A state railway's repair workshops need to move brake discs, bearing housings and motor parts of up to 50 kg between pallets, washers and machine tools. Today two fitters do it with a hoist. The railway is tendering a framework for 100 machines a year.

It wants a floor-mounted six-axis robot arm, delivered on a test stand with a test load on its flange, so that its inspector can watch a proof run. The cabinet is a separate lot.

Machines stand all round the arm, so there may be no blind sector and no loose cables to snag. The railway's own fitters regrease and repair it. Fork trucks move the arm between workshops; their forks measure up to 140 x 60 mm and are set 750 mm apart. Tools fit ISO 9409-1-100-6-M8. The supply is three-phase 400 V.

The maker is a mid-sized machine builder with cutting, machining, welding and painting of its own. Foundries, forges, moulders, extruders, heat treaters and electronics assemblers are within reach.

| Target | Value |
|---|---|
| Payload | 50 kg, centre up to 200 mm ahead of the flange and 200 mm off its axis |
| Reach, waist axis to wrist centre | at least 1,850 mm |
| Waist travel | a full turn, 360° |
| Speed of waist, shoulder, elbow | at least 85°/s |
| Speed of wrist axes | at least 170°/s |
| Repeatability | ±0.2 mm |
| Proof load | at least 55 kg |
| Mass of the arm | at most 650 kg |
| Base face above the floor, on the stand | 350 to 500 mm |
| Protection of motors, plugs and gearing | IP54 |
| Surroundings | 0 to 40 °C |
| Price, arm and stand | at most €30,000 |

---

## What the load does to each joint

The worst pose is the arm stretched level. The payload's centre then lies up to √(378² + 200²) = 428 mm from the wrist centre, as the flange is 178 mm ahead of it. I set the shoulder 295 mm in front of the waist, the upper arm at 905 mm, and the wrist centre 880 mm ahead of the elbow and 190 mm above it. Reach is 295 + 905 + √(880² + 190²) = 2,100 mm.

With estimated link masses:

- Shoulder: (125 x 0.42 + 60 x 0.95 + 16 x 1.36 + 24 x 1.81 + 50 x 2.23) x 9.81 = 2,810 N m.
- Elbow: (60 x 0.05 + 16 x 0.45 + 24 x 0.90 + 50 x 1.33) x 9.81 = 960 N m.
- Roll and bend: 50 x 9.81 x 0.428 = 210 N m, and about 12 for the hand.
- Flange: 50 x 9.81 x 0.2 = 98 N m.

Gravity puts no torque on the waist, but its drive must accelerate about 730 kg m².

## Carrying the shoulder without a balancer

A balancer or parallel link would relieve the shoulder, but adds mass and limits the swing backward. One reducer of 3,130 N m stands against an estimated 2,810 N m, so the upper arm hangs on one side of the turret, straight on that reducer.

| Axis | Needed, N m | Motor x ratio, before losses | Reducer rating | Lasting torque | Speed |
|---|---|---|---|---|---|
| J1 waist | acceleration | 17 x 130 = 2,210 | 1,960 | 1,800 | 130°/s |
| J2 shoulder | 2,810 | 22 x 171 = 3,760 | 3,130 | 3,100 | 100°/s |
| J3 elbow | 960 | 12 x 145 = 1,740 | 1,225 | 1,225 | 120°/s |
| J4 roll | 222 | 3.3 x 99 = 327 | 270 | 265 | 200°/s |
| J5 bend | 222 | 3.3 x 96 = 317 | 270 | 260 | 200°/s |
| J6 flange | 98 | 3.3 x 57 = 188 | 170 | 150 | 290°/s |

At its 4,900 N m peak the waist reaches full speed in 2.27 / (4,900 / 730) = 0.34 s. The reducers' main bearings carry the links; their tilting ratings must be confirmed with the supplier.

## Gears only on the fast side

Repeatability rules out open gears after a reducer. The waist's module 3 pair has 0.24 mm of backlash at a radius of 105 mm. Ahead of the 39:1 reducer, that is 0.24 / 105 / 39 x 2,100 = 0.12 mm at the wrist. After it, it would be 4.8 mm. The same rule holds for the wrist's spur and mitre gears.

The waist motor stands 136.5 mm off the axis, which leaves the centre free for a cable tube of 50 mm bore.

## Where the wrist motors sit

| Option | Result |
|---|---|
| Motors in the wrist | Short gear trains, but 11.4 kg moves out by about 0.85 m: 95 N m more at elbow and shoulder, and power cables across the roll joint |
| Motors at the elbow, three concentric shafts | Slim forearm and no motor cables past the elbow; more gears and bearings |

I take the second, because the proof load leaves the shoulder nothing to spare. All three wrist motors are alike. Two turn the outer tubes through 20:64 pairs; the third drives the 14 mm inner shaft through an Oldham coupling. A bush halfway halves that shaft's span and raises its whirling speed.

Between 0 and 40 °C the aluminium outgrows the steel shafts by about 11 x 10⁻⁶ x 600 x 40 = 0.3 mm. The middle tube is located at the front, and its rear bearing has 1.5 mm of float.

## A full turn, and still a hard stop

A fixed post with a buffer on each side loses at least (26 + 2 x 20) / 245 rad = 15° of travel. Instead, a dog on the turning waist plate throws a lever on the base from one buffer to the other. The stops then lie at ±181.5°, outside the controller's ±180°.

At full speed the stretched arm brings ½ x 730 x 2.27² = 1.9 kJ. In an overrun the S355 lever, 25 x 40 mm, meets an iron shoulder and bends over it at 4.3 kN m, by 1.9 / 4.3 = 0.44 rad with the motor off; the push of a live motor is still to be added. It is then replaced; its pin has a thread for a puller.

## Iron to the elbow, aluminium beyond

An aluminium upper arm would be lighter, but the mass limit is met without it. Ductile iron is about 2.4 times as stiff and costs less, so the price decides for iron. Beyond the elbow every kilogram acts at the end of the arm, so those castings are A356. The five that carry load are heat-treated to T6 before machining, because all but the wrist body have threads for class 12.9 screws.

At 100 a year, sand-casting patterns pay and metal dies don't. Flat pieces are cut from plate, and most small covers with depth are milled, without tooling.

| Pieces | Material | Process, and what it asks |
|---|---|---|
| Base, turret, upper arm | ductile iron | sand casting; draft, cores, 3 mm on the main machined faces |
| Elbow housing, forearm, wrist body, wrist cap, tilt housing | A356, T6 | sand casting, heat treatment, milling |
| Motor and turret covers, drum cap | A356, as cast | sand casting |
| Waist plate, stop dog | C45 | milling |
| Gears | 16MnCr5 | hobbing, case-hardening, ground seats and flanks; run-out for the hob |
| Shafts, tool flange | 42CrMo4 | turning; ground seats on the shafts |
| Tray, ducts, rear cover | 6061-T6 | milling; corners to suit the cutter |
| Duct lids, disc halves, side cover | 5052-H32 | laser |
| Stand, fork brackets, load bracket | S235 | sawn tube, cut plate, a turned adapter, welding |

Servo motors with brakes and absolute encoders, cycloidal reducers, mitre gears, bearings, seals and connectors are bought.

## Joints that must not slip

The tool flange has eleven M6 screws of class 12.9 on a radius of 39 mm. At 70 per cent of a 16 kN preload and a friction of 0.1 they hold 11 x 16,000 x 0.7 x 0.1 x 0.039 = 480 N m, against a peak of 410. A dowel backs them.

## Cables through the joints

An outside hose pack would snag, so twelve motor cables and an earth wire rise through the waist tube. Those for the upper motors cross shoulder and elbow on their axes, where they twist instead of bending back and forth. Over 0.8 m of free length, half a waist turn is 180 / 0.8 = 225° a metre. The cables are loose lays of fine wires without jackets, so that the wires can slide.

## Stand, forks and proof load

The welded stand puts the base face at 444 mm. Stretched under the test load, the whole has its centre of mass more than 0.5 m ahead of the waist axis, beyond the feet: each foot needs two M20 floor anchors, whose hold is still to be worked out and which aren't in the model yet. Four bolted loops have 160 x 75 mm openings, 750 mm apart. Ten steel discs with their bracket make about 65 kg, 62 mm off the flange axis, so that J6 is loaded too, though only with about 65 x 9.81 x 0.062 = 40 N m.

## Building and servicing it

1. Weld and paint the stand; fit the waist reducer to the base, then set the base on the stand.
2. Add waist plate, dog, centre gear, turret, its motors and the upper arm.
3. Build elbow and forearm-wrist on the bench. Bolt the elbow to the upper arm, then the forearm to the elbow.
4. Slide in the wrist motors with their brakes released.
5. Thread in the tested harness from the base, then close the covers.

Each gear chamber has grease plugs. Those of the elbow and wrist are reached from outside; at the waist and shoulder, covers come off first.

## Check against the tender

| Target | Verdict |
|---|---|
| Payload | Not shown yet: 2,810 of 3,100 N m at the shoulder leaves 9%, and link masses are estimates; the links must be weighed, and the reducers' tilting ratings are still to be confirmed |
| Reach | Met: 2,100 mm |
| Waist travel | Met: 360° |
| Main axis speeds | Met: 100°/s at the slowest; the shoulder motor is past its 2,000 rpm rating point above 70°/s, the elbow's above 83°/s and the waist's above 92°/s, so for moves only |
| Wrist speeds | Met: 200°/s at the slowest; the roll and bend motors then run at 3,200 to 3,300 rpm, past their 3,000 rpm rating point, so for moves only |
| Repeatability | To be tested |
| Proof load | Load met: about 65 kg. Carrying it fully stretched isn't shown: (175 + 65 x 2.18) x 9.81 = 3,100 N m takes all of the shoulder's lasting torque; if the weighed links prove heavier, one disc must stay off, which leaves 59 kg |
| Mass | Met: about 575 kg, estimated |
| Base height | Met: 444 mm |
| IP54 | To be tested; meant for motors, plugs and gear cases only |
| 0 to 40 °C | To be tested |
| Price | Not costed; iron castings, like wrist motors and tool-free small pieces serve it, but quotes are needed before the bid |
| Forks, tool face, 400 V | Sizes met: 160 x 75 mm loops, six M8 on 100 mm, 400 V motors; the loops' strength under 575 kg and a balanced pose on the forks must be worked out |

Trade-offs, some of them still open:

- The hoods are open below for air, and the harness enters the upper arm through open hubs.
- The fork brackets must come off before the shoulder nears its forward end, where the arm would meet a loop. Nothing prevents that yet: the railway must be asked for a lower shoulder limit in the controller while they are on.
- The wrist axes have no hard stops and are coupled, so the controller must limit and compensate them; I have yet to ask for both in the cabinet's lot.
- The tooth flanks are to be ground after hardening, but the gears are hobbed to size, so the hobbing must be changed to leave stock. The shop has no gear grinder, so the grinding is bought outside.

design.py (build123d, millimetres) builds the pieces and their assembly, and ends with product, the parts list, where each made piece names the folder of its shop programs. Its other words: bodies: what moves as one, the first standing still; joins: how the copies of a body hold; joints: a tree, each at 0 in the pose drawn; stops: copies that meet at the end of a range; couples: gears, screws, belts and cables; followers: pushed along until they touch; cables: drawn only; order: each copy with the way it comes from, and how far; show: about six seconds of the product at work; stands: false if it is held, hung or bolted down; mounted: what a wall, door or bench holds; pushed: stays until it is moved on; yearly: how many are made in a year; spec: the ratings, loads, sizes and flows of such a product; drives: what moves each axis; tools: tool points with their payload; tolerances: datums, sizes and fits that matter, by piece. Part 1 of 6:

FILE: design.py
"""Six-axis industrial robot arm, 50 kg, on its test stand with a load on the flange."""
import functools
import math
from typing import NamedTuple

from build123d import *


# ---------------------------------------------------------------- axes and pose
STAND_HEIGHT = 444
SHOULDER = (295, 435)  # J2 in front of J1 and above the base face
ARM_LENGTH = 905  # J2 to J3
FOREARM_RISE = 190  # J3 to the forearm's axis
FOREARM_LENGTH = 880  # J3 to the wrist centre
FLANGE_FACE = 178  # wrist centre to the tool face
POSE = {"J1": -69, "J2": 5, "J3": 9, "J4": 22, "J5": 37, "J6": 0}
RANGE = {"J1": (-180, 180), "J2": (-80, 135), "J3": (-148, 75), "J4": (-360, 360), "J5": (-120, 120), "J6": (-360, 360)}
# The ranges are the controller's. Buffers back those of J1 to J3; the wrist has none.
STOP = {"J1": (-181.5, 181.5), "J2": (-81.5, 136.5), "J3": (-149, 76)}  # where the buffers are met
LARGE_BUFFER, SMALL_BUFFER, BUFFER_STUD = (40, 20), (32, 16), (8, 12)  # across, high; thread, length

BASE = Pos(0, 0, STAND_HEIGHT)
TURRET = BASE * Rot(0, 0, POSE["J1"])
RING = TURRET * Pos(SHOULDER[0], 0, SHOULDER[1])
ARM = RING * Rot(0, POSE["J2"], 0)
HUB = ARM * Pos(0, 0, ARM_LENGTH)
ELBOW = HUB * Rot(0, POSE["J3"], 0)
FORE = ELBOW * Pos(0, 0, FOREARM_RISE)
WRIST = FORE * Pos(FOREARM_LENGTH, 0, 0) * Rot(POSE["J4"], 0, 0)
HAND = WRIST * Rot(0, POSE["J5"], 0)
TOOL = HAND * Rot(POSE["J6"], 0, 0)

# ---------------------------------------------------------------- shop standards
LEAD = 0.5  # lead-in chamfer of every seat
EDGE_BREAK, COVER_BREAK = 1, 0.5  # chamfers of the cut edges that a hand meets on pieces too large to tumble: heavy pieces; covers and thin rims
RUN_OUT, BREAK_ROOM = 0.8, 2  # the share of a chamfer by which its cutter runs on; the radius in which it turns back at the end of an edge
PLAY, WIDE_PLAY = 0.04, 0.1  # off the shaft of a slip fit, and off the large pilots of the links
TIGHT = 0.02  # on the shaft of a press fit
RING_TIGHT, SMALL_RING_TIGHT = 0.01, 0.005  # at a bearing's ring: k5 on the shaft; in the idler's bore
SLIDE, END_PLAY = 0.01, 0.1  # of a ring or hub that is pushed on by hand; between a pair of bearings
STOCK, SPOT_FACE_STOCK = 3, 2  # machining allowance on castings, and under their screw heads
SHEET = 3  # lids, plates and discs
DRAFT = math.tan(math.radians(1.5))
BLEND = 5  # at the roots of the ribs
BACKLASH = 0.04  # off each tooth, as a share of the module; the flanks are ground to it after hardening, and the programs hob them to size
PITCH = {3: 0.5, 4: 0.7, 5: 0.8, 6: 1, 8: 1.25, 10: 1.5, 12: 1.75, 16: 2}
CLEARANCE = {3: 3.4, 4: 4.5, 5: 5.5, 6: 6.6, 8: 9, 10: 11, 12: 13.5, 16: 17.5}
CAP_HEAD = {3: (5.5, 2.5), 4: (7, 3), 5: (8.5, 4), 6: (10, 5), 8: (13, 6), 10: (16, 8), 12: (18, 10), 16: (24, 14)}  # ISO 4762: across, key
BUTTON_HEAD = {3: (5.7, 1.65, 2), 4: (7.6, 2.2, 2.5), 5: (9.5, 2.75, 3), 6: (10.5, 3.3, 4)}  # ISO 7380: across, high, key
COUNTERBORE = {3: 6.5, 4: 8, 5: 10, 6: 11, 8: 15, 10: 18, 12: 20, 16: 26}
KEYS = {3: (3, 1.8, 1.4), 4: (4, 2.5, 1.8), 5: (5, 3, 2.3), 6: (6, 3.5, 2.8), 8: (7, 4, 3.3), 10: (8, 5, 3.3)}  # DIN 6885 by width: height, depth in shaft, in hub
AXES = {"X": Vector(1, 0, 0), "Y": Vector(0, 1, 0), "Z": Vector(0, 0, 1)}


def polar(r, degrees, centre=(0, 0)):
    return centre[0] + r * math.cos(math.radians(degrees)), centre[1] + r * math.sin(math.radians(degrees))


def circle_of(r, count, start=0.0, centre=(0, 0)):
    return [polar(r, start + 360 * k / count, centre) for k in range(count)]


def fourfold(u, v, centre=(0, 0)):
    return [(centre[0] + a * u, centre[1] + b * v) for a, b in ((1, 1), (-1, 1), (-1, -1), (1, -1))]


def point(axis, h, at):
    """The point h along an axis; at gives the other two coordinates, in the order x, y, z."""
    return Vector({"X": (h, *at), "Y": (at[0], h, at[1]), "Z": (*at, h)}[axis])


class Hole(NamedTuple):
    """kind: drill, flat (counterbore, spot face), ream or tap. thread: how deep it is tapped. tip: the angle of the drill's point."""
    at: Vector
    way: Vector
    d: float
    depth: float
    kind: str = "drill"
    thread: float = 0
    pitch: float = 0
    tip: float = 140


def hole(axis, at, d, top, floor, kind="drill"):
    return Hole(point(axis, top, at), AXES[axis] * math.copysign(1, floor - top), d, abs(floor - top), kind)


def tapped(at, way, size, thread, through=False, pitch=None):
    pitch = pitch or PITCH[size]
    return Hole(at, way, size, thread if through else thread + 2 * pitch, "tap", thread + 2.5 * pitch * through, pitch)


def tap_in(seat, size, thread):
    return tapped(seat.origin, -seat.z_dir, size, thread)


class Screws(NamedTuple):
    """A set of like screws along one axis: the heads bear at seat, and the thread starts at joint."""
    size: int
    length: int
    axis: str
    seat: float
    joint: float
    points: list
    button: bool = False

    @property
    def way(self):
        return AXES[self.axis] * math.copysign(1, self.joint - self.seat)

    def about(self, u, v):
        return self._replace(points=[(a + u, b + v) for a, b in self.points])

    def clear(self, start=None):
        return [hole(self.axis, at, CLEARANCE[self.size], self.seat if start is None else start, self.joint) for at in self.points]

    def clear_from_behind(self):
        return [hole(self.axis, at, CLEARANCE[self.size], self.joint, self.seat) for at in self.points]

    def sunk(self, top):
        return [hole(self.axis, at, COUNTERBORE[self.size], top, self.seat, "flat") for at in self.points] + self.clear()

    def taps(self, through=0):
        thread = through or self.length - abs(self.joint - self.seat) + 2 * PITCH[self.size]
        return [tapped(point(self.axis, self.joint, at), self.way, self.size, thread, bool(through)) for at in self.points]

    def places(self):
        return [Location(Plane(point(self.axis, self.seat, at), z_dir=-self.way)) for at in self.points]


class Bore(NamedTuple):
    """A round cut from top down to floor. open: the hole that is there before; keep: a spigot left standing; fit: a seat; eased: it has a lead-in."""
    axis: str
    at: tuple
    d: float
    top: float
    floor: float
    open: float = 0
    keep: float = 0
    fit: bool = False
    eased: bool = True


class Groove(NamedTuple):
    """A ring that a disc cutter takes out between two diameters, from the inner one if it lies in a bore."""
    axis: str
    at: tuple
    inner: float
    outer: float
    top: float
    floor: float
    in_bore: bool = True


class Round(NamedTuple):
    """The edge of a bore at top, rounded as far as floor."""
    axis: str
    at: tuple
    d: float
    top: float
    floor: float


class Break(NamedTuple):
    """The edge round one outline, or several that overlap, at top, chamfered as far as floor. inside: the outline is a recess."""
    axis: str
    faces: list
    top: float
    floor: float
    inside: bool = False


class Pocket(NamedTuple):
    """An outline that is milled out from top down to floor."""
    axis: str
    face: Face
    top: float
    floor: float


class Gear(NamedTuple):
    module: float
    teeth: int
    start: float
    end: float

    @property
    def tip(self):
        return self.module * (self.teeth + 2)


class Keyseat(NamedTuple):
    """A DIN 6885 key on a shaft of diameter d, its middle at z."""
    width: int
    length: int
    d: float
    z: float

    @property
    def floor(self):
        return self.d / 2 - KEYS[self.width][1]


class Servo(NamedTuple):
    flange: float
    plate: float
    length: float
    pilot: float
    circle: float
    screw: int
    shaft: float
    reach: float
    key: int
    socket: int
    exit: tuple  # the way that the plugs point


class Reducer(NamedTuple):
    """The rounds (d, from, to) of its three parts along an axis, and where the O-ring lies on its pilot (d, h)."""
    axis: str
    case: list
    carrier: list
    input: list
    ring: tuple


class Outlet(NamedTuple):
    """The old grease leaves a reducer through its carrier at the radius r, enters the next link at face, and runs outward at level to a taper plug at the radius rim."""
    axis: str
    angle: float
    r: float
    d: float
    face: float
    level: float
    rim: float
    centre: tuple = (0, 0)

    @property
    def plug(self):
        return Plane(point(self.axis, self.level, polar(self.rim, self.angle, self.centre)), z_dir=point(self.axis, 0, polar(1, self.angle)))

    def holes(self):
        return [hole(self.axis, polar(self.r, self.angle, self.centre), self.d, self.face, self.level), taper_port(self.plug, self.rim - self.r + 2)]

    def passage(self, reducer):
        """The open way between the reducer's discs is drawn as one hole"""
        return hole(self.axis, polar(self.r, self.angle), self.d, reducer.carrier[0][1], reducer.carrier[-1][2])


ORIGIN = (0, 0)

# ---------------------------------------------------------------- stand
STAND_TUBE, STAND_WALL, STAND_CORNER = 80, 6, 9
LEG_AT = 220  # the weld beads are not drawn
FOOT_FLATS, FOOT_THICK, ANCHOR_AT, ANCHOR_HOLE = 200, 20, 76, 22
PLATE_SIDE, PLATE_THICK, PLATE_CORNER = 550, 25, 25  # its top is faced after welding, flat within 0.2
PLATE_OPENING, STAND_LID = 240, 280  # the way to the harness from below, and its lid
STAND_LID_SCREWS = Screws(5, 12, "Z", -PLATE_THICK - SHEET, -PLATE_THICK, circle_of(130, 6), True)
RAIL_HEIGHTS = (116, STAND_HEIGHT - PLATE_THICK - STAND_TUBE / 2)
LEG_LENGTH = STAND_HEIGHT - PLATE_THICK - FOOT_THICK
RAIL_LENGTH = 2 * LEG_AT - STAND_TUBE

# ---------------------------------------------------------------- base
BASE_SIDE, BASE_CORNER, BASE_FOOT, BASE_TOP = 516, 8, 35, 195
BASE_BODY = [(230, BASE_FOOT - 5), (219, 125), (212, 155), (199, 178), (198, BASE_TOP)]  # radius, height
BASE_RIB, BASE_RIB_THICK, BASE_RIB_ANGLE = [(185, 30), (251, 30), (249, 70), (238, 100), (196, 186), (185, 186)], 36, 27
BASE_DECK, BASE_WELL, BASE_ROOM = (95, 120), 180, 205  # underside and seat of the deck; radii above and below it
BOSS_FACE = 260
BOSS_OUTLINE = [(-97, -STOCK, 0), (97, -STOCK, 0), (95, 85, 40), (75, 163, 14), (-75, 163, 14), (-95, 85, 40)]
BASE_COVER = [(-91, 8, 6), (91, 8, 6), (91, 85, 40), (71, 159, 10), (-71, 159, 10), (-91, 85, 40)]
BASE_WINDOW, BASE_PASSAGE, BASE_NICHE = (142, 23, 138), 86, 200  # width, sill, head; head and start of the way under the deck
COVER_POINTS = [(s * x, z) for s in (1, -1) for x, z in ((79, 20), (80, 84), (60, 147))]
BASE_DOWELS, BASE_DOWEL, BASE_DOWEL_SUNK = [(200, -178), (-200, 178)], 16, 17
BASE_SLOT_ROOM = 1  # the base slips over the first dowel, which places it; the second only clocks it, in a slot with so much room each way along their line
FORK_BOSS, FORK_Y, FORK_SEAT = (215, 285, 88), 135, 50  # from, to, width
FORK_PADS, FORK_BOSS_CORNER = fourfold(sum(FORK_BOSS[:2]) / 2, FORK_Y), 30
FORK_ARM, FORK_LOOP, FORK_LOOP_X = (234, 448, 80, 15), (170, 85, 5, 94), 375  # from, to, width, thickness; width, height, wall, length
FORK_GUSSET = (52, 62, 8)  # length, height, thickness
TUBE_D, TUBE_BORE, TUBE_TOP, TUBE_FLANGE = 60, 50, 322, (92, 8)  # cable tube through J1
POWER_SOCKET, DATA_SOCKET = (46, 112, 130), (118, 86, 103)  # height, cut-out and screw pitch of sizes 24 B and 16 B
SOCKET_CUT, SOCKET_ROWS, SOCKET_PLATE = 35, 32, 5
SOCKET_FACE = BOSS_FACE + SOCKET_PLATE
BOARD_CORNER, BOARD_PLUG_AT = 3, (0, -26)
CELL_HOLDERS, HOLDER_PEGS, HOLDER_PEG = [(-24, 20), (-24, -2)], [(2.75, 6), (49.23, -6)], 2.64  # Keystone 2460: pin 1, and its pegs from there
BOARD_SIZE, BOARD_POINTS, BOARD_HEIGHT, BOARD_GAP = (110, 70, 1.6), fourfold(50, 30), 83, 8  # encoder battery board
BASE_SCREWS = Screws(16, 55, "Z", BASE_FOOT, 0, fourfold(200, 238) + fourfold(238, 200))
FORK_SCREWS = Screws(12, 35, "Z", FORK_SEAT + FORK_ARM[3], FORK_SEAT, [p for s in (24, -24) for p in fourfold(252, FORK_Y + s)])
BASE_COVER_SCREWS = Screws(5, 12, "Y", -BOSS_FACE - SHEET, -BOSS_FACE, COVER_POINTS, True)
SOCKET_PLATE_SCREWS = Screws(5, 12, "Y", SOCKET_FACE, BOSS_FACE, COVER_POINTS, True)
SOCKET_SCREWS = Screws(4, 10, "Y", SOCKET_FACE + 5, SOCKET_FACE, [p for z, _, pitch in (POWER_SOCKET, DATA_SOCKET) for p in fourfold(pitch / 2, SOCKET_ROWS / 2, (0, z))])
TUBE_SCREWS = Screws(5, 16, "Z", BASE_DECK[0] - TUBE_FLANGE[1], BASE_DECK[0], circle_of(39, 4, 45))
RING_TERMINAL_BARE_HOLE = 5.3  # hole in the palm
RING_TERMINAL_BARE_B = 8.5  # palm width
RING_TERMINAL_BARE_T = 1.7  # palm thickness
RING_TERMINAL_BARE_L = 20  # length overall
RING_TERMINAL_BARE_TUBE = 4.8  # tube diameter
RING_TERMINAL_BARE_INNER = 3.1  # tube bore
RING_TERMINAL_BARE_BARREL = 7  # tube length for the crimp
EARTH_ANGLE = 60  # between two screws of the reducer
EARTH_SCREW = Screws(5, 8, "Z", RING_TERMINAL_BARE_T, 0, [ORIGIN])
BASE_EARTH = Plane((*polar(60, EARTH_ANGLE), BASE_DECK[0]), x_dir=(*polar(1, EARTH_ANGLE), 0), z_dir=(0, 0, -1))
BOARD_SCREWS = Screws(3, 6, "Z", BOARD_SIZE[2], 0, BOARD_POINTS, True)
BASE_PLUG = Plane((0, -197, 182), z_dir=(0, -1, 0))  # it closes a hole to look for leaked grease through
PLUG = (8, 1, 8, 12, 3, 1)  # DIN 908: thread, pitch, length, collar, its thickness; sealing ring
J1_DRAIN = Plane((0, -62, BASE_DECK[0]), z_dir=(0, 0, -1))  # the old grease leaves through the reducer's carrier and the deck

# ---------------------------------------------------------------- J1 stop: a dog on the waist plate throws a lever from one buffer to the other, which gives a full turn
STOP_ANGLE = 50  # of the lever on the base; the dog lies opposite it on the waist plate
LEVER_SIDE = Rot(0, 0, STOP_ANGLE)
DOG_SIDE = Rot(0, 0, STOP_ANGLE + 180)
# In an overrun the lever squeezes its buffer by a fifth, meets an iron shoulder and bends over it at 4.3 kN m. The stretched arm with 50 kg brings 1.9 kJ at full speed,
# which bends it by 25 degrees; its dovetail head then still stands 24 up the dog, and holds it to 3.3 kJ. A bent lever is replaced.
STOP_PLATE, STOP_FIT = 25, 0.3  # thickness of the lever; its play along the pin, and the dog's in its pocket
LEVER_BACK, LEVER_PIVOT, LEVER_SWING = 232, 66, 19  # radius of its seat, height of its pin, its lean on either buffer
LEVER_LENGTH, LEVER_WIDTH, LEVER_EYE, LEVER_BUFFER_AT = 178, 40, 44, 85
LEVER_HEAD, LEVER_SHOULDER = (149, 90, 6), (35, 62, 3)  # start, width, corner; from, to, gap as the buffer is met
STOP_PIN, STOP_PIN_SUNK, STOP_JOURNAL, STOP_PIN_HEAD = 20, 20, 22, (25, 24)  # the head lies in the front wall
STOP_PIN_THREAD = (8, 14)  # for the puller
STOP_BLOCK, STOP_BLOCK_CORNER = (190, 260, 92, 153, 38), 25  # from, to, half width, top, floor of its notch; its corners leave room to mill the fork pad
STOP_WALL = (259, 280, 45, 92)  # it bears the pin's outer end: from, to, half width, top
DOG_BODY, DOG_NOSE, DOG_TONGUE = (200, 50), (232, 260, 13), 173  # radius, half width; from, to, half width; radius
DOG_HEIGHTS, DOG_RELIEF = (202, 250), (179, 11)  # underside and top; radius and width of the cutter's way beside the tongue
DOG_SCREWS = Screws(12, 45, "X", DOG_BODY[0], 178, [(s * 33, 233) for s in (1, -1)])

# ---------------------------------------------------------------- J1 and turret
J1_SERVO, J2_SERVO = (Servo(180, 18, length, 114.3, 200, 12, 35, 79, 10, 23, (0, 1, 0)) for length in (212, 232))
J3_SERVO, WRIST_SERVO = Servo(130, 12, 195, 110, 145, 8, 24, 55, 8, 23, (0, 0, 1)), Servo(80, 8, 160, 70, 90, 5, 19, 40, 6, 12, (0, 0, -1))
RATIO = {"J1": 39, "J2": 171, "J3": 145, "J4": 31, "J5": 31, "J6": 57}  # of the reducers
SOCKET_TOWER = (78, 17, 4, 28)  # on the J3 motor's rear cover: height and half pitch of its sockets; from and to, off the motor's end
J1_PILOT, J1_CARRIER, J1_FLANGE, J1_TOP, J1_INPUT = 290, 240, (347, 168, 198), 212, 100
WAIST_D, WAIST_BORE, WAIST_TOP, WAIST_SPIGOT = 360, 106, 255, 224
WAIST_POCKET, WAIST_POCKET_FLOOR, WAIST_POCKET_START = 38, 222, 146
BOLT_COVER = (298, 366, 2, 0.2)  # bore, outside, thickness, chamfer
CENTRE_GEAR, WAIST_PINION = Gear(3, 70, 268, 290), Gear(3, 21, 267, 292)
CENTRE_GEAR_SEAT, CENTRE_GEAR_PILOT = 262, 70
J1_MOTOR_AT, J1_MOTOR_SEAT = (0, CENTRE_GEAR.module * (CENTRE_GEAR.teeth + WAIST_PINION.teeth) / 2), 346
PEDESTAL_R, DECK, CHAMBER_TOP, OVERHANG = 147, 316, 296, 264
DECK_RIM = (136, 310)  # the angles between which the deck's edge lies free
MOTOR_PAD, PINION_BORE, PINION_FLOOR = (95, 42, 240), 76, 266  # half width, from, to
RING_R, RING_FACE, RING_STEP, RING_BACK = 150, -105, -4, 27
UPRIGHT_FACE, UPRIGHT_BACK = -82, 146
SADDLE, SADDLE_TOP = [(46, -50, 10), (150, -50, 0), (150, 26, 0), (130, 26, 0), (95, 50, 0), (95, 70, 0), (46, 70, 0)], 336  # it ties the upright to the deck and the motor pad
GUSSET, GUSSET_SIDES = [(50, 330, 0), (157, 330, 0), (157, 540, 0), (122, 540, 14)], (-32, 12)  # it takes the arm's moment from the upright into the saddle
UPRIGHT_POCKETS = [([(158, 280), (222, 284), (158, 368)], -45), ([(160, 570), (160, 498), (232, 570)], -58)]  # corners and floor; cored out from behind
J2_OUTPUT, J2_FLANGE, J2_BODY, J2_CARRIER, J2_BACK = -145, (280, -100, -72), 240, 200, -30
HOOD_R, HOOD_CENTRES, HOOD_WALL, HOOD_LEAN = 135, ((0, 450), (300, 450)), 6, 4
HOOD_NEAR, HOOD_FAR, HOOD_WINDOW = -80, 246, (-122, -34, 366)
TURRET_DOWEL_AT, TURRET_DOWEL = polar(130, 165), 12
PILOT_SLIP = 0.05  # a dowel beside a pilot is pressed into one piece; the other's hole is reamed so much over, that pilot and dowel both go in
J1_CARRIER_SCREWS = Screws(16, 50, "Z", *BASE_DECK, circle_of(92, 9))
J1_CASE_SCREWS = Screws(16, 50, "Z", WAIST_POCKET_FLOOR, J1_FLANGE[2], circle_of(160, 16, 5))
BOLT_COVER_SCREWS = Screws(5, 12, "Z", WAIST_TOP + BOLT_COVER[2], WAIST_TOP, [p for k, p in enumerate(circle_of(170, 8, -51.25)) if k != 3], True)
CENTRE_GEAR_SCREWS = Screws(6, 25, "Z", CENTRE_GEAR_SEAT + 14, CENTRE_GEAR_SEAT, circle_of(43, 8))
TURRET_SCREWS = Screws(12, 70, "Z", DECK - 13, WAIST_TOP, [p for k, p in enumerate(circle_of(130, 12)) if k not in (0, 3)])
J1_MOTOR_SCREWS = Screws(12, 35, "Z", J1_MOTOR_SEAT + J1_SERVO.plate, J1_MOTOR_SEAT, circle_of(J1_SERVO.circle / 2, 4, 45, J1_MOTOR_AT))
J2_CASE_SCREWS = Screws(10, 45, "Y", *J2_FLANGE[1:], circle_of(130, 16, 11.25))
J2_MOTOR_SCREWS = Screws(12, 35, "Y", J2_SERVO.plate, 0, circle_of(J2_SERVO.circle / 2, 4, 45))
TURRET_COVER_SCREWS = Screws(6, 16, "Z", DECK + 7, DECK, [(35, -92), (85, -92)])
MOTOR_COVER_EAR_SCREWS = Screws(6, 16, "Y", RING_BACK + 7, RING_BACK, [(232, 299), (270, 301)])
MOTOR_COVER_SCREWS = Screws(6, 16, "Y", HOOD_FAR, MOTOR_PAD[2], [(-45, 338), (45, 338)])
J1_PLUG = Plane((15, -60, DECK))
J2_PLUG = Plane((SHOULDER[0] + 40, 0, SHOULDER[1] + 100), z_dir=(0, 1, 0))  # inlet, on the motor side
J2_LUG_ANGLE, J2_BUFFER_R, J2_BUFFER_Y, J2_REAR_BUFFER = 12, 183, -122, (118, DECK - 1)  # the face of the arm's lug; the front buffer's radius; the rear one's seat
J2_STOP_BOSS = (70, -143)  # its rear end and its face

# ---------------------------------------------------------------- cable tray and ducts
TRAY_PLAN = [(-152, -84), (-100, -307), (40, -307), (40, -230), (-12, -84)]
TRAY_BOTTOM, TRAY_STEP, TRAY_TOP, TRAY_WALL, TRAY_FLOOR = 268, -152, 346, 11, 7
TRAY_WINDOW = (-66, 8, 282, 334)
TRAY_HOOD, TRAY_HOOD_END, TRAY_FLANGE = 369, -222, (-148, -16, 431, -87)  # flange: from, to, top, face
DUCT_BACK, DUCT_FRONT, DUCT_WALL, DUCT_COLLAR = -307, -362, 6, (76, 64, 8)  # collar: outside, bore, length
DUCT_NOSE, COLLAR_ROUND = 60, 5  # both mouths of the collar are rounded for the harness
CLIP_BOSS = (16, 30)  # it lifts the harness off a duct's floor, for a wide bend into the collar: across, under the lid
TRAY_DOWEL, TRAY_DOWELS, DUCT_DOWELS = (6, 16), [(-106, -92), (-22, -137)], [(-78, 306), (22, 306)]  # they hold the duct's collar on the axis of J2
TRAY_DOWEL_SLIP = 6.1  # the holes that go over them; the tray can turn 0.07 degrees, 0.45 at the collar
SHOULDER_DUCT = [(-34, 50, 0), (-215, -72, 50), (-391, -82, 10), (-391, -186, 28), (-158, -180, 70), (34, -50, 0)]
SHOULDER_LID_SCREWS = Screws(4, 12, "Y", DUCT_FRONT - SHEET, DUCT_FRONT, [(-34, 40), (40, 33), (24, -46), (-74, -112), (-156, -167), (-293, -175), (-378, -171), (-382, -91), (-244, -82), (-126, -23)], True)
DUCT_SCREWS = Screws(6, 16, "Y", DUCT_BACK - DUCT_WALL, DUCT_BACK, [(x, z) for x in (-78, 22) for z in (288, 324)])
TRAY_SCREWS = Screws(8, 20, "Z", DECK + TRAY_FLOOR, DECK, [(-88, -98), (-36, -122)])
TRAY_COVER_SCREWS = Screws(4, 12, "Z", TRAY_TOP + 5, TRAY_TOP, [(-109.5, -241), (-97.5, -294), (34.5, -241), (34.5, -294)], True)
TRAY_HOOD_SCREWS = Screws(4, 30, "Z", TRAY_HOOD, TRAY_TOP, [(-134, -136), (-118, -205)], True)
TRAY_FLANGE_SCREWS = Screws(5, 12, "Y", TRAY_FLANGE[3], HOOD_NEAR, [(-116, 416), (-50, 416)], True)
ELBOW_DUCT_BACK, ELBOW_DUCT_FRONT, ELBOW_DUCT_R = -223, -282, 61
ELBOW_TUBE_ANGLE = 71
ELBOW_TUBE_AT, ELBOW_TUBE = polar(192, ELBOW_TUBE_ANGLE), (76, 54, 104, 4)  # outside, bore, flange, its thickness
ELBOW_LID_SCREWS = Screws(4, 12, "Y", ELBOW_DUCT_FRONT - SHEET, ELBOW_DUCT_FRONT,
                          [polar(53, ELBOW_TUBE_ANGLE + side, polar(s, ELBOW_TUBE_ANGLE)) for s, side in ((0, 180), (192, 0), *((s, side) for s in (0, 96, 192) for side in (90, -90)))], True)
ELBOW_DUCT_SCREWS = Screws(4, 16, "Y", ELBOW_DUCT_BACK - DUCT_WALL, ELBOW_DUCT_BACK, circle_of(32.5, 4, 45, ELBOW_TUBE_AT))

# ---------------------------------------------------------------- upper arm
ARM_STATIONS = (150, 230, 330, 440, 560, 680, 770)
ARM_LEVELS = [  # y, radius at the shoulder, at the elbow, half widths at the stations
    (-107, 160, 117, (114, 101, 94, 93, 96, 101, 105)),
    (-163, 157, 110, (103, 89, 77, 72, 70, 72, 77)),
    (-219, 147, 95, (86, 71, 56, 47, 42, 42, 47)),
    (-275, 127, 76, (62, 48, 33, 22, 15, 14, 18))]
ARM_INNER, ARM_EDGE, ARM_WALL = -91, 11, 12  # inner face, its bevel
ARM_BACK = [(-170, -273), (100, -272), (170, -265), (250, -251), (350, -235), (460, -221), (560, -208), (670, -199), (760, -198), (1030, -200)]  # z, y of the outer face
SHOULDER_RIM, SHOULDER_SEAM, SHOULDER_WEB = (125, -300, 104), -107, -170  # radius, face, radius of the opening
ELBOW_RIM, ELBOW_SEAM, ELBOW_WEB = (98, -216, 77), -87, -132
SHOULDER_DISC, ELBOW_DISC, DISC_HOLE = 120, 94, 40  # radii
ARM_PLATES, ARM_PLATE, ARM_WINDOW = [(173, -268), (758, -203)], (92, 86, 9), (66, 54)  # z and seat; width, height, corner
ARM_PADS = [(459, -226, 22), (668, -204, 31)]  # z, face, half the pitch of its two holes
ARM_CLIP_HOLES = (249, -251, 30)
ARM_SCOOPS = [(131, 88, -160, 15), (99, 829, -114, 14)]  # x, z, floor, radius
ARM_LUG, ARM_LUG_SIDES = [polar(140, J2_LUG_ANGLE), polar(192, J2_LUG_ANGLE), polar(190, 19), polar(160, 37), polar(140, 44)], (-140, -104)  # its lower side is square to the buffer
ARM_REAR_PAD = (44, 40, -100)  # it meets the rear J2 buffer: width, depth, inner side
ARM_STOP, ARM_STOP_END = (18, 34, 24), -69  # the block that the front J3 buffer meets: its face above and below the buffer's middle, its depth; its inner end
ARM_FLAT = (-95, 690, 805)  # on the rear flank, under the rear J3 buffer and clear of the elbow tube: x, from, to
J3_REAR_BUFFER = Plane((ARM_FLAT[0], -107, 715), z_dir=(-1, 0, 0))
J3_FRONT_BUFFER = Plane((130, -84, 94), z_dir=(0, 0, -1))  # under the corner of the motor box
J3_OUTPUT, J3_FLANGE, J3_BODY, J3_CARRIER, J3_BACK = -112, (221, -76, -56), 186, 146, -16
MARK, MARK_ANGLE = (20, 13, 2, 10), 13  # zero mark: length, width, thickness, screw pitch
MARK_SCREWS = Screws(3, 6, "Z", MARK[2], 0, [(MARK[3] / 2, 0), (-MARK[3] / 2, 0)], True)
GAUGE_PIN = (4, 8)  # the hole for the pin that is lined up with a lone mark's notch: across, deep
J2_OUTPUT_SCREWS = Screws(16, 50, "Y", SHOULDER_WEB, J2_OUTPUT, circle_of(78, 10))
J3_OUTPUT_SCREWS = Screws(12, 40, "Y", ELBOW_WEB, J3_OUTPUT, circle_of(57, 9, 10))  # the harness comes up between two heads
J2_OUTLET, J3_OUTLET = Outlet("Y", 198, 88, 6, J2_OUTPUT, -159, 156), Outlet("Y", 150, 62, 6, J3_OUTPUT, -123, 115, (0, ARM_LENGTH))  # each between two screws
HALF_ANGLES = (5, 45, 90, 135, 175)  # screws of a disc half
DISC_BLANKING_SCREW = Screws(5, 6, "Y", SHOULDER_RIM[1] - SHEET, SHOULDER_RIM[1], [polar(90, 114)], True)  # it closes a spare hole in the upper half
SHOULDER_DISC_SCREWS = Screws(4, 12, "Y", SHOULDER_RIM[1] - SHEET, SHOULDER_RIM[1], [polar(114, a + half) for half in (0, 180) for a in HALF_ANGLES], True)
ELBOW_DISC_SCREWS = Screws(4, 12, "Y", ELBOW_RIM[1] - SHEET, ELBOW_RIM[1], [polar(87, a + half) for half in (0, 180) for a in HALF_ANGLES], True)
ARM_PLATE_POINTS = fourfold(38, 35)
ARM_PLATE_PAD, ARM_PLATE_FREE = (4, 22, 12), (5, 30)  # under each plate: margin, depth, corner; how far past its middle each pad stands clear of the skin
LOWER_PLATE_SCREWS, UPPER_PLATE_SCREWS = (Screws(4, 12, "Y", y - SHEET, y, ARM_PLATE_POINTS, True).about(0, z) for z, y in ARM_PLATES)

# ---------------------------------------------------------------- elbow housing
DRUM_R, DRUM_RING, DRUM_FACE, DRUM_END, DRUM_ROOM, DRUM_CAP_END = 113, 116, -85, 140, 94, 212
J3_MOTOR_SEAT, DRUM_TIP, ELBOW_PARTING, BOX_LEAN = 8, 109, -60, 4  # the drum and the box narrow from the parting, to draw
BOX_REAR, BOX_FRONT, BOX_NEAR, BOX_FAR, BOX_FLOOR, BOX_TOP, BOX_WALL, BOX_BEVEL = -92, 145, -87, 140, 96, 324, 8, 26
BOX_FRONT_NEAR, WRIST_MOTOR_SEAT = -98, 125
BARREL_R, BARREL_FLANGE, BARREL_END, BARREL_BORE = 96, 102, 250, 144
BARREL_SEAM = (2, 1.5)  # the rebate where the forearm's flange meets it: deep, wide
NEAR_BUMP_ANGLE, NEAR_BUMP = 44, [(168, 18, 97), (178, 20, 110), (205, 19, 107), (236, 18, 98)]  # beside the filler; x, half width, top
ELBOW_RIBS, ELBOW_RIB, ELBOW_RIB_THICK = (-62, 0, 62), [(90, -20), (111, -20), (178, 34), (218, 82), (230, 128), (140, 150), (90, 60)], 10
WRIST_PINION, WRIST_WHEEL = (2, 20), (2, 64)  # module, teeth
WRIST_CENTRES = WRIST_PINION[0] * (WRIST_PINION[1] + WRIST_WHEEL[1]) / 2
J4_MOTOR_AT, J5_MOTOR_AT, J6_MOTOR_AT = (0, FOREARM_RISE + WRIST_CENTRES), (WRIST_CENTRES, FOREARM_RISE), (0, FOREARM_RISE)
PINION_POCKET, PINION_POCKET_END, MOTOR_RECESS, SPACER_LENGTH = 48, 193, 66, 50
PINION_BUMP = [(BOX_FRONT - 5, 36, 117), (PINION_POCKET_END + 6, 34, 114), (BARREL_END - 13, 30, 98)]  # over each pinion; x, half width, top
REAR_COVER_BULGE, REAR_COVER_END, REAR_COVER_FLANGE = (-74, 120, 128, 276), -135, 6
FILLER_AT, FILLER_FACE = (157, 249), -88
ELBOW_PLUG = Plane(point("Y", FILLER_FACE, FILLER_AT), z_dir=(0, -1, 0))
DRUM_PLUG = Plane(point("Y", J3_BACK + 1, polar(DRUM_R - 1, -25)), z_dir=point("Y", 0, polar(1, -25)))  # inlet of J3
BARREL_PLUG = Plane(point("X", 215, polar(BARREL_R - 0.5, -35, (0, FOREARM_RISE))), z_dir=point("X", 0, polar(1, -35)))  # outlet of the gear chamber
BOX_HOLE, BOX_RECESS = ((59, 293), 5, 4), ([(-80, 304), (-38, 304), (-38, 321), (-58, 321)], 6)  # place, across, deep; outline, depth
ELBOW_LUG, ELBOW_LUG_END, ELBOW_LUG_BACKING = [(0, -17), (18, -10), (26, 4), (22, 17), (0, 17)], -124, (-45, 45, 200, 290, -67)  # it meets the rear J3 buffer; inside the wall: x, z, face
J3_CASE_SCREWS = Screws(8, 35, "Y", *J3_FLANGE[1:], circle_of(102, 16, 11.25))
J3_MOTOR_SCREWS = Screws(8, 25, "Y", J3_MOTOR_SEAT + J3_SERVO.plate, J3_MOTOR_SEAT, circle_of(J3_SERVO.circle / 2, 4, 45))
DRUM_CAP_SCREWS = Screws(5, 16, "Y", DRUM_END + 7, DRUM_END, circle_of(102.5, 4, 45))
WRIST_MOTOR_SCREWS = Screws(5, 20, "X", WRIST_MOTOR_SEAT - WRIST_SERVO.plate, WRIST_MOTOR_SEAT, [p for at in (J4_MOTOR_AT, J5_MOTOR_AT) for p in circle_of(WRIST_SERVO.circle / 2, 4, 45, at)])
J6_MOTOR_SCREWS = Screws(5, 70, "X", WRIST_MOTOR_SEAT - SPACER_LENGTH - WRIST_SERVO.plate, WRIST_MOTOR_SEAT, circle_of(WRIST_SERVO.circle / 2, 4, 45, J6_MOTOR_AT))
REAR_COVER_SCREWS = Screws(4, 16, "X", BOX_REAR - REAR_COVER_FLANGE, BOX_REAR, [(-78, 116), (131, 116), (-78, 290), (131, 290), (-55, 315), (108, 315)], True)
ELBOW_TUBE_SCREWS = Screws(4, 12, "Y", BOX_NEAR - ELBOW_TUBE[3], BOX_NEAR, circle_of(45, 6, 0, ELBOW_TUBE_AT))

# ---------------------------------------------------------------- forearm, along x from J3
FOREARM_FLANGE_END, FOREARM_END, FOREARM_NOSE, FOREARM_SPIGOT = 268, 679, (90, 197), 238
FOREARM_SKIN = [(70, FOREARM_FLANGE_END), (62, 300), (56, 390), (54, 490), (53, 596)]  # radius, x
FOREARM_COLLAR = [(77, 652), (80, 660)]
FOREARM_WALL_R = 43
FOREARM_RIB, FOREARM_RIB_THICK = [(50, 262), (100, 262), (100, 280), (56, 402), (50, 402)], 8
FOREARM_RIB_FOOT = [(68, 265), (64, 283), (61, 300), (57.5, 335), (55.5, 380), (49, 404)]  # radius, x
FOREARM_PADS, FOREARM_PAD = (420, 559), (26, 56, 68)  # x; length, width, top
J4_FLANGE, J4_PILOT, J4_BODY, J4_CARRIER, J4_BACK, J4_OUTPUT = (148, 667, 683), 100, 118, 122, 650, 728
FOREARM_SCREWS = Screws(8, 35, "X", FOREARM_FLANGE_END, BARREL_END, circle_of(85, 8, 22.5))
J4_CASE_SCREWS = Screws(6, 30, "X", J4_FLANGE[2], J4_FLANGE[1], circle_of(67, 12, 15))
J4_SEAL_AT = 630  # the seal behind the J4 reducer
FOREARM_PLUG_AT, FOREARM_CONE = (635, 69), 23  # x and radius; the slope of the skin there, which the plug is square to
FOREARM_PLUG = Plane(Rot(-30, 0, 0) * Pos(*FOREARM_PLUG_AT) * Rot(0, 0, FOREARM_CONE) * Rot(-90, 0, 0))  # inlet of J4, between that seal and the reducer

# ---------------------------------------------------------------- wrist drive
BEARINGS = {"6910": (50, 72, 12), "6806": (30, 42, 7), "3206": (30, 62, 23.8), "6810": (50, 65, 7), "6801": (12, 21, 5), "6901": (12, 24, 6), "618/8": (8, 16, 4)}
# DIN 471 and 472 by seat: groove, its width, thickness, lugs
CIRCLIPS = {12: (11.5, 1.1, 1, 3.3), 30: (28.6, 1.6, 1.5, 5), 50: (47, 2.15, 2, 6.9), 72: (75, 2.65, 2.5, 7.8)}
SEALS = {"waist": (TUBE_D, 80, 8), "roll": (55, 68, 8), "J4": (55, 90, 10), "cheek": (55, 63, 5)}  # DIN 3760; the last of the narrow series
ROLL_WHEEL, BEND_WHEEL = Gear(*WRIST_WHEEL, 173, 189), Gear(*WRIST_WHEEL, 148, 164)
ROLL_PINION, BEND_PINION, PINION_HUB = Gear(*WRIST_PINION, 172, 190), Gear(*WRIST_PINION, 147, 165), (32, 130)
ROLL_BEARING, BEND_BEARING = 205, 167  # where they start
ROLL_TUBE, ROLL_TUBE_ENDS, SEAL_TRACKS = (57, 38), (167, 676), (230, 626)  # the rear seal's track ends, the front one's starts; both are hardened to 55 HRC
BEND_TUBE, BEND_TUBE_ENDS = (35, 19), (144, FOREARM_LENGTH - 28)
INNER_SHAFT, INNER_SHAFT_ENDS = 14, (125, FOREARM_LENGTH - 12)
# The bush halves the inner shaft's span, and so puts its whirl above 13000 rpm. It goes in on the shaft, between two snap rings, and two O-rings centre it in the tube's drawn bore.
INNER_BUSH, INNER_BUSH_AT, BUSH_PLAY = (18.6, 24), 486, 0.2  # outside, length; where it starts; off each snap ring
BUSH_O_RING, BUSH_GROOVE = (16.5, 1.5), (2, 4)  # bore, cord; width of its groove, and how far its middle lies from the end
SNAP_RING = (13.5, 1.3, 1.2, 1.5)  # SW 14: groove, its width, thickness, section
IDLER_SNAP_RING = (7.6, 1.1, 1, 1.3)  # SW 8, likewise; it has no lugs, and lies on the inner ring of the idler's bearing alone
FLOAT = (0.02, 1.5)  # play of an outer ring that floats as the forearm warms: across, along
COUPLING, COUPLING_HUB, COUPLING_TONGUE = (40, 97, 142), 16, (10, 5)  # Oldham, good for 0.25 of offset: across, from, to; length of a hub; width and height of its tongue
COUPLING_SLIT, COUPLING_DISC_BORE, COUPLING_GAP = 1.5, 20, 1  # the gap takes up the tolerances and the growth of the long shaft
COUPLING_SCREW = Screws(4, 12, "Y", 5, -COUPLING_SLIT / 2, [(-13.5, COUPLING_HUB / 2)])
BIG_MITRE, SMALL_MITRE = (2, 28, 10, 46, 42), (1.5, 20, 7, 28, 16)  # module, teeth, face, apex to the hub's end, hub
SHIM, SHIMS = 0.5, {10: 16, 30: 42}  # DIN 988 by bore; one behind each mitre gear is picked to set its backlash
BIG_MITRE_SCREW, SMALL_MITRE_SCREW = (5, 6, -35), (3, 3, -24)  # set screws: thread, length, from the apex
CROSS_BEARINGS, CROSS_ENDS, CROSS_COLLAR, CHEEK_GEAR = (28, 60), (12, 79.5), 15, Gear(1.5, 27, 73, 83)
GEAR_WASHER, GEAR_RECESS = (4.3, 12, 1), (14, 80)  # ISO 7093, under the screw that draws a cheek gear home; its recess: across, floor
GEAR_SCREW = Screws(4, 10, "Z", GEAR_RECESS[1] + GEAR_WASHER[2], CROSS_ENDS[1], [ORIGIN])
IDLER_GEAR, IDLER_BEARINGS, IDLER_RIB, IDLER_PIN_END = CHEEK_GEAR, (73, 79), 13.6, 85.5
IDLER_X = CHEEK_GEAR.module * CHEEK_GEAR.teeth
ROLL_KEYS = [Keyseat(8, 20, 50, 191), Keyseat(8, 20, 50, 663)]
BEND_KEYS = [Keyseat(6, 14, 30, 157.5), Keyseat(6, 14, 30, FOREARM_LENGTH - 37)]
INNER_KEYS = [Keyseat(4, 14, 12, 134), Keyseat(3, 10, 10, FOREARM_LENGTH - 20)]
CROSS_KEYS = [Keyseat(3, 10, 10, 20), Keyseat(3, 10, 10, 72.5)]
J5_INPUT_KEY, J6_INPUT_KEY = BEND_KEYS[1]._replace(z=-35), CROSS_KEYS[0]._replace(z=2 * IDLER_X + CROSS_KEYS[0].z)

# ---------------------------------------------------------------- wrist, from its centre
BELL_START, BELL_FACE, BELL_SEAT = -197, -138, J4_OUTPUT - FOREARM_LENGTH
BELL = [(81, BELL_START), (81, -172), (78, -164), (62, BELL_FACE + 1)]
NECK_R, NOSE_R, NOSE_NEAR, NOSE_FAR, NOSE_BORE, NOSE_FLOOR = 44, 52, -50, 43, 84, -41
BELL_BLOCK = (-196, -158, 26, 85)  # from, to, width, face
BELL_HOLLOW, BELL_MOUTH = 148, (J4_FLANGE[0] + 4, 9)  # as cast; bored to run 2 clear of the reducer's flange: across, deep
CARRIER_FLANGE, CHEEK_SEAL_AT, SUPPORT_BEARING, CARRIER_END = 51, 55, 61, 72  # the J5 reducer locates the hand; the cheek bearing's outer ring floats, 1 off the seal
J5_FLANGE, J5_BODY, J5_CARRIER, J5_PILOT, J5_END = (140, -84, -70), 112, 84, 46, -100
CAP_R, CAP_JOINT, CAP_FACE, CAP_NOSE = 86, -62, -112, (100, 60)
CAP_DIMPLES = [(59, 56), (59, -56)]
NECK_PLUG_ANGLE = 125
CAP_PLUG, NECK_PLUG = Plane((0, CAP_FACE + 1, 0), z_dir=(0, -1, 0)), Plane((-102, *polar(NECK_R - 1, NECK_PLUG_ANGLE)), z_dir=(0, *polar(1, NECK_PLUG_ANGLE)))
NOSE_PLUG_ANGLE = -93  # the key for the set screw of the J5 input gear goes in by this hole too

NOSE_PLUG = Plane(point("Y", BIG_MITRE_SCREW[2], polar(NOSE_R - 1, NOSE_PLUG_ANGLE)), z_dir=point("Y", 0, polar(1, NOSE_PLUG_ANGLE)))
BLOCK_PLUG_ANGLE = 130
BLOCK_PLUG = Plane((96, *polar(76, BLOCK_PLUG_ANGLE)), z_dir=(0, *polar(1, BLOCK_PLUG_ANGLE)))  # inlet of J6, on the bevel beside the cap
CHEEK_PLUGS = [Plane((-52, 77, 0), z_dir=(-1, 0, 0)), Plane((2 * IDLER_X, 77, -52.5), z_dir=(0, 0, -1))]  # inlet and outlet of the cheek gears
CAP_DOWELS, CAP_DOWEL, DOWEL_SLIP = [(80, s * 25) for s in (1, -1)], (10, 32), 0.02  # they line up the two bearings of J5; pressed into the cap, a slip fit in the tilt housing
CLAMP_RING, CARRIER_DOWEL = (81, 52, 3), (8, 16)  # under the heads of the J5 carrier's screws: outside, bore, thickness
CARRIER_DOWEL_AT, *CARRIER_POINTS = circle_of(33, 14, NOSE_PLUG_ANGLE)
BACKING_RING = (50, 62, 2)  # DIN 988, between the mitre bearing and its narrow shoulder
V_RING, V_RING_FACE = (7, 8, 10.5), -173  # V-120A: section, width of its body, fitted width; the face that its lip runs on
WITNESS = (3, 1.5, 4.5)  # the two dots that meet at the zero of J6: across, deep, off the joint
CHEEK_R, CHEEK_INNER, CHEEK_FLOOR, CHEEK_FACE, CHEEK_TAPER = 57, 53, 71, 86, 7
CHEEK_BORE = BEARINGS["6810"][1] + FLOAT[0]
GASKET, GASKET_SQUEEZED = 1, 0.8
BLOCK, BLOCK_FACE = [(57, 8), (89, 64), (116, 64)], 116
SLEEVE, SLEEVE_SET_SCREW = (36, 42, 62), (5, 16, 58)  # seat, collar, where the collar starts; thread, length, y
J6_FLANGE, J6_PILOT, J6_BODY, J6_CARRIER, J6_BACK, J6_OUTPUT = (140, BLOCK_FACE, 136), 104, 120, 108, 2 * IDLER_X + SMALL_MITRE[3] + 0.5, 158
FLANGE_D, FLANGE_RECESS, FLANGE_CIRCLE, FLANGE_PIN, FLANGE_PILOT = 125, 63, 100, 8, 50  # ISO 9409-1-100-6-M8
J4_OUTLET, J6_OUTLET = Outlet("X", 0, 38, 5, BELL_SEAT, -145.5, 63.5), Outlet("X", 330, 31, 5, J6_OUTPUT, 164.5, 62)
SEAL_CAP, SEAL_CAP_AT = (22, 7), 145  # it closes the bore in the J6 carrier through which an anvil backs the input shaft while its gear is pressed on: across, wide; where it starts
J5_GREASE_HOLE = (8, 22.5, -66)  # from the reducer's back: across, off the axis, where it ends
J5_GREASE_ROOMS = [(54, J5_END, J5_END + 7), (41, NOSE_NEAR + 3, -74)]  # behind the carrier, and round the input shaft: across, from, to
J6_GREASE_ROOM = (76, 3)  # behind the reducer's carrier: across, deep
J4_OUTPUT_SCREWS = Screws(6, 25, "X", BELL_FACE, BELL_SEAT, [polar(54, a + half) for half in (0, 180) for a in range(30, 151, 12)])
J5_CARRIER_SCREWS = Screws(6, 25, "Y", NOSE_FLOOR + CLAMP_RING[2], NOSE_NEAR, CARRIER_POINTS)
J5_CASE_SCREWS = Screws(5, 25, "Y", J5_FLANGE[2], J5_FLANGE[1], circle_of(63, 16, 11.25))
J5_CASE_DOWEL, J5_CASE_DOWEL_AT = CARRIER_DOWEL, polar(63, 180)
J5_SLOT_ROOM = 0.5  # that dowel lies in a radial slot of the cap, with so much room each way: the pilot centres the case, and the dowel only clocks it
CARRIER_SCREWS = Screws(4, 12, "Y", CARRIER_FLANGE - 4.5, NOSE_FAR, circle_of(47, 6, 30))
CAP_RECESS, CAP_STRIP = -85, (12, 2)  # the steel strip in it bears the heads of the cap's screws: width, thickness
CAP_SCREWS = Screws(6, 40, "Y", CAP_RECESS - CAP_STRIP[1], CAP_JOINT, [(93, 13 * k - 32.5) for k in range(6)] + [(83, 40), (83, -40)])
SIDE_COVER_SCREWS = Screws(4, 12, "Y", CHEEK_FACE + GASKET_SQUEEZED + SHEET, CHEEK_FACE, [polar(42, 145), polar(42, 215), *((x, s * 42) for x in (20, 62, 104) for s in (1, -1))], True)
J6_CASE_SCREWS = Screws(5, 30, "X", J6_FLANGE[2], BLOCK_FACE, [polar(65, 45 + 90 * k + a) for k in range(4) for a in (-13, 0, 13)])
FLANGE_DOWEL_AT, *FLANGE_POINTS = circle_of(39, 12, 15)
J6_OUTPUT_SCREWS = Screws(6, 25, "X", FLANGE_FACE - 7, J6_OUTPUT, FLANGE_POINTS)

# ---------------------------------------------------------------- cycloidal reducers
J1_REDUCER = Reducer("Z", [(J1_PILOT, 132, J1_FLANGE[1]), J1_FLANGE, (J1_PILOT - PLAY, J1_FLANGE[2], J1_TOP)],
                     [(J1_CARRIER - WIDE_PLAY, BASE_DECK[1], 150), (262, 150, 190), (J1_CARRIER, 190, J1_TOP)], [(112, 180, 192), (J1_INPUT, 192, CENTRE_GEAR_SEAT)], (J1_PILOT, 205))
J2_REDUCER = Reducer("Y", [(J2_BODY, -135, J2_FLANGE[1]), J2_FLANGE, (J2_BODY - WIDE_PLAY, J2_FLANGE[2], J2_BACK)],
                     [(J2_CARRIER - WIDE_PLAY, J2_OUTPUT, -122), (218, -122, -44), (J2_CARRIER, -44, J2_BACK)], [(30, -128, -86), (66, -86, -70), (56, -70, -20)], (J2_BODY, -60))
J3_REDUCER = Reducer("Y", [(J3_BODY, -104, J3_FLANGE[1]), J3_FLANGE, (J3_BODY - WIDE_PLAY, J3_FLANGE[2], J3_BACK)],
                     [(J3_CARRIER - WIDE_PLAY, J3_OUTPUT, -96), (170, -96, -28), (J3_CARRIER, -28, J3_BACK)], [(22, -100, -53), (50, -53, -42), (42, -42, -8)], (J3_BODY, -46))
J4_REDUCER = Reducer("X", [(J4_PILOT - PLAY, J4_BACK, J4_FLANGE[1]), J4_FLANGE, (J4_BODY, J4_FLANGE[2], 707)],
                     [(84, J4_BACK, 686), (102, 686, 702), (90, 702, 708), (J4_CARRIER - PLAY, 708, J4_OUTPUT)], [(66, J4_BACK, 688), (74, 688, 698)], (J4_PILOT, 658))
J5_REDUCER = Reducer("Y", [(J5_BODY - PLAY, J5_END, J5_FLANGE[1]), J5_FLANGE, (J5_BODY, J5_FLANGE[2], NOSE_NEAR - 2)],
                     [(J5_CARRIER, J5_END + 4, -92), (98, -92, -60), (J5_CARRIER, -60, NOSE_NEAR), (J5_PILOT - PLAY, NOSE_NEAR, NOSE_NEAR + 3)],
                     [(17, J5_END, -88), (44, -88, -74), (36, -74, -BIG_MITRE[3]), (30 + TIGHT, -BIG_MITRE[3], -24)], (J5_BODY, -92))
J6_REDUCER = Reducer("X", [(J6_PILOT - PLAY, J6_BACK, BLOCK_FACE), J6_FLANGE, (J6_BODY, J6_FLANGE[2], J6_OUTPUT - 2)],
                     [(84, J6_BACK, 122), (112, 122, 148), (J6_CARRIER, 148, J6_OUTPUT)], [(10 + TIGHT, J6_BACK - 16.5, J6_BACK - 0.5), (20, J6_BACK - 0.5, 128), (28, 128, 140)], (J6_PILOT, 113))
J6_FLATS, UNIT_GAP = 124, 0.1
O_RING, O_RING_GROOVE = 2, (1.6, 2.7)  # cord; depth and width

# ---------------------------------------------------------------- harness clips and the arm's earth
P_CLIP_W, P_CLIP_T, P_CLIP_LINER, P_CLIP_WIDE, P_CLIP_BEND, P_CLIP_HOLE = 15, 1, 1.8, 17.4, 1.5, 6.4  # band, its thickness, rubber under it and over its edges, bend of the upper leg, hole
P_CLIPS = {20: (19.5, 27, 8, 297), 26: (22.5, 30, 9.5, 302), 28: (23.5, 31, 10, 304)}  # DIN 3016 by bundle: from its axis to the screw and to the legs' end, straight rubber, rubber round the loop
CLIP_POST = (6, 10, 12, 10)  # thread, stud, depth of the female thread, across flats
CLIP_SCREW = Screws(6, 8, "Z", 2 * P_CLIP_T + 0.2, 0, [ORIGIN], True)


class Clip(NamedTuple):
    """A P-clip on a post, or on a boss. under: the point of that face below the bundle; x runs toward the screw, z off the face."""
    link: str
    under: Plane
    post: int = 0
    size: int = 20

    @property
    def seat(self):
        return self.under.shift_origin(self.under.from_local_coords((P_CLIPS[self.size][0], 0, 0)))

    @property
    def middle(self):
        return self.under.from_local_coords((0, 0, self.post + self.size / 2 + P_CLIP_LINER + P_CLIP_T))


DECK_RUN, DUCT_RUN = [(-96, 0), (-70, -160)], 308  # the bundle's straight over the deck, and its height in the shoulder duct
DECK_WAY = (Vector(*DECK_RUN[1]) - Vector(*DECK_RUN[0])).normalized()
BASE_CLIP = Clip("base", Plane((0, 62, BASE_DECK[0]), x_dir=(-1, 0, 0), z_dir=(0, 0, -1)), 40, 26)  # it grips all thirteen cables
DECK_CLIP = Clip("turret", Plane(Vector(*DECK_RUN[0], DECK) + DECK_WAY * 56, x_dir=(-DECK_WAY.Y, DECK_WAY.X, 0), z_dir=(0, 0, 1)), 15)
DUCT_CLIP = Clip("turret", Plane((55, DUCT_FRONT + CLIP_BOSS[1], DUCT_RUN), x_dir=(0, 0, -1), z_dir=(0, -1, 0)))
MOTOR_CLIP = Clip("turret", Plane((125, GUSSET_SIDES[1], 540), x_dir=(0, 0, -1), z_dir=(0, 1, 0)), 20)  # for the cables of the J1 and J2 motors
LOWER_CLIP = Clip("arm", Plane((0, SHOULDER_SEAM - ARM_WALL - 5, ARM_PLATES[0][0]), x_dir=(1, 0, 0), z_dir=(0, -1, 0)), 60)
UPPER_CLIP = Clip("arm", Plane((0, ARM_LEVELS[0][0], ARM_PLATES[1][0]), x_dir=(1, 0, 0), z_dir=(0, -1, 0)), 35, 28)  # only a guide: the bundle turns and slides in it
ELBOW_CLIP = Clip("elbow", Plane(point("Y", ELBOW_DUCT_FRONT + CLIP_BOSS[1], polar(140, ELBOW_TUBE_ANGLE)), x_dir=point("Y", 0, polar(1, ELBOW_TUBE_ANGLE - 90)), z_dir=(0, -1, 0)))
CLIPS = [DECK_CLIP, DUCT_CLIP, MOTOR_CLIP, LOWER_CLIP, UPPER_CLIP, ELBOW_CLIP, BASE_CLIP]
CLIP_KINDS = {20: ("Cable clip", 13.1, 2.8), 26: ("Base clip", 15.2, 3.5), 28: ("Guide clip", 15.9, 3.8)}  # name; grams of band and liner
LOOP_TOP = 520  # the bundle rises so far on the axis of J1 before it comes down to the deck
BOND_FACE = 126  # the face that is milled in the arm for its earth wire
ARM_EARTH = Plane(point("Y", SHOULDER_WEB, polar(53, 310)), x_dir=(0, 0, 1), z_dir=(0, -1, 0))

# ---------------------------------------------------------------- test load
ADAPTER_D, ADAPTER_END = 120, 195
LOAD_AT, LOAD_BAR, LOAD_BAR_LENGTH, LOAD_NUT = (368, -62), 30, 304, (50, 12, 7, 3)  # DIN 1804: across, high, width and depth of its slots
LOAD_SPACER = (45, 7)  # tube and wall
LOAD_PLATE, LOAD_PLATE_THICK, LOAD_GAP = [(ADAPTER_END, -28, 0), (255, -30, 60), (335, -98, 40), (408, -98, 8), (408, -26, 30), (270, 28, 60), (ADAPTER_END, 28, 0)], 20, 28
DISC_D, DISC_THICK, DISCS_A_SIDE = 234, 17, 5
ADAPTER_SCREWS = Screws(8, 30, "X", ADAPTER_END, FLANGE_FACE, circle_of(FLANGE_CIRCLE / 2, 6))


# ================================================================ features
def plane(axis, h):
    return {"X": Plane.YZ.offset(h), "Y": Plane.XZ.offset(-h), "Z": Plane.XY.offset(h)}[axis]


def outline(points, radius=0.0):
    """A polygon with round corners; a third number in a point is that corner's own radius."""
    corners = [(Vector(*p[:2]), p[2] if len(p) > 2 else radius) for p in points]
    edges, ends = [], []
    for k, (b, r) in enumerate(corners):
        u, v = (corners[k - 1][0] - b).normalized(), (corners[(k + 1) % len(corners)][0] - b).normalized()
        half = math.acos(max(-1.0, min(1.0, u.dot(v)))) / 2
        ends.append((b + u * (r / math.tan(half)), b + v * (r / math.tan(half))))
        if r:
            edges.append(Edge.make_three_point_arc(ends[-1][0], b + (u + v).normalized() * (r / math.sin(half) - r), ends[-1][1]))
    edges += [Edge.make_line(ends[k - 1][1], ends[k][0]) for k in range(len(ends)) if (ends[k - 1][1] - ends[k][0]).length > 1e-6]
    face = Face(Wire(edges))
    return face if face.normal_at().Z > 0 else -face


def oblong(u0, u1, v0, v1, radius=0.0):
    return outline([(u0, v0), (u1, v0), (u1, v1), (u0, v1)], radius)


def disc(d, at=ORIGIN):
    return Face(Wire.make_circle(d / 2, Plane((*at, 0))))


def joined(*faces):
    return faces[0].fuse(*faces[1:]).clean().faces()[0] if faces[1:] else faces[0]


def less(face, *others):
    return max(face.cut(*others).faces(), key=lambda f: f.area)


def inset(face, by, corners=Kind.ARC):
    return Face(face.outer_wire().offset_2d(-by, corners))


def link_outline(a, b, r):
    """Two half circles about a and b, and the straights between them."""
    across = math.degrees(math.atan2(b[1] - a[1], b[0] - a[0])) + 90
    return outline([polar(r * math.sqrt(2), across + turn, at) for at, turn in ((a, 45), (a, 135), (b, 225), (b, 315))], r)
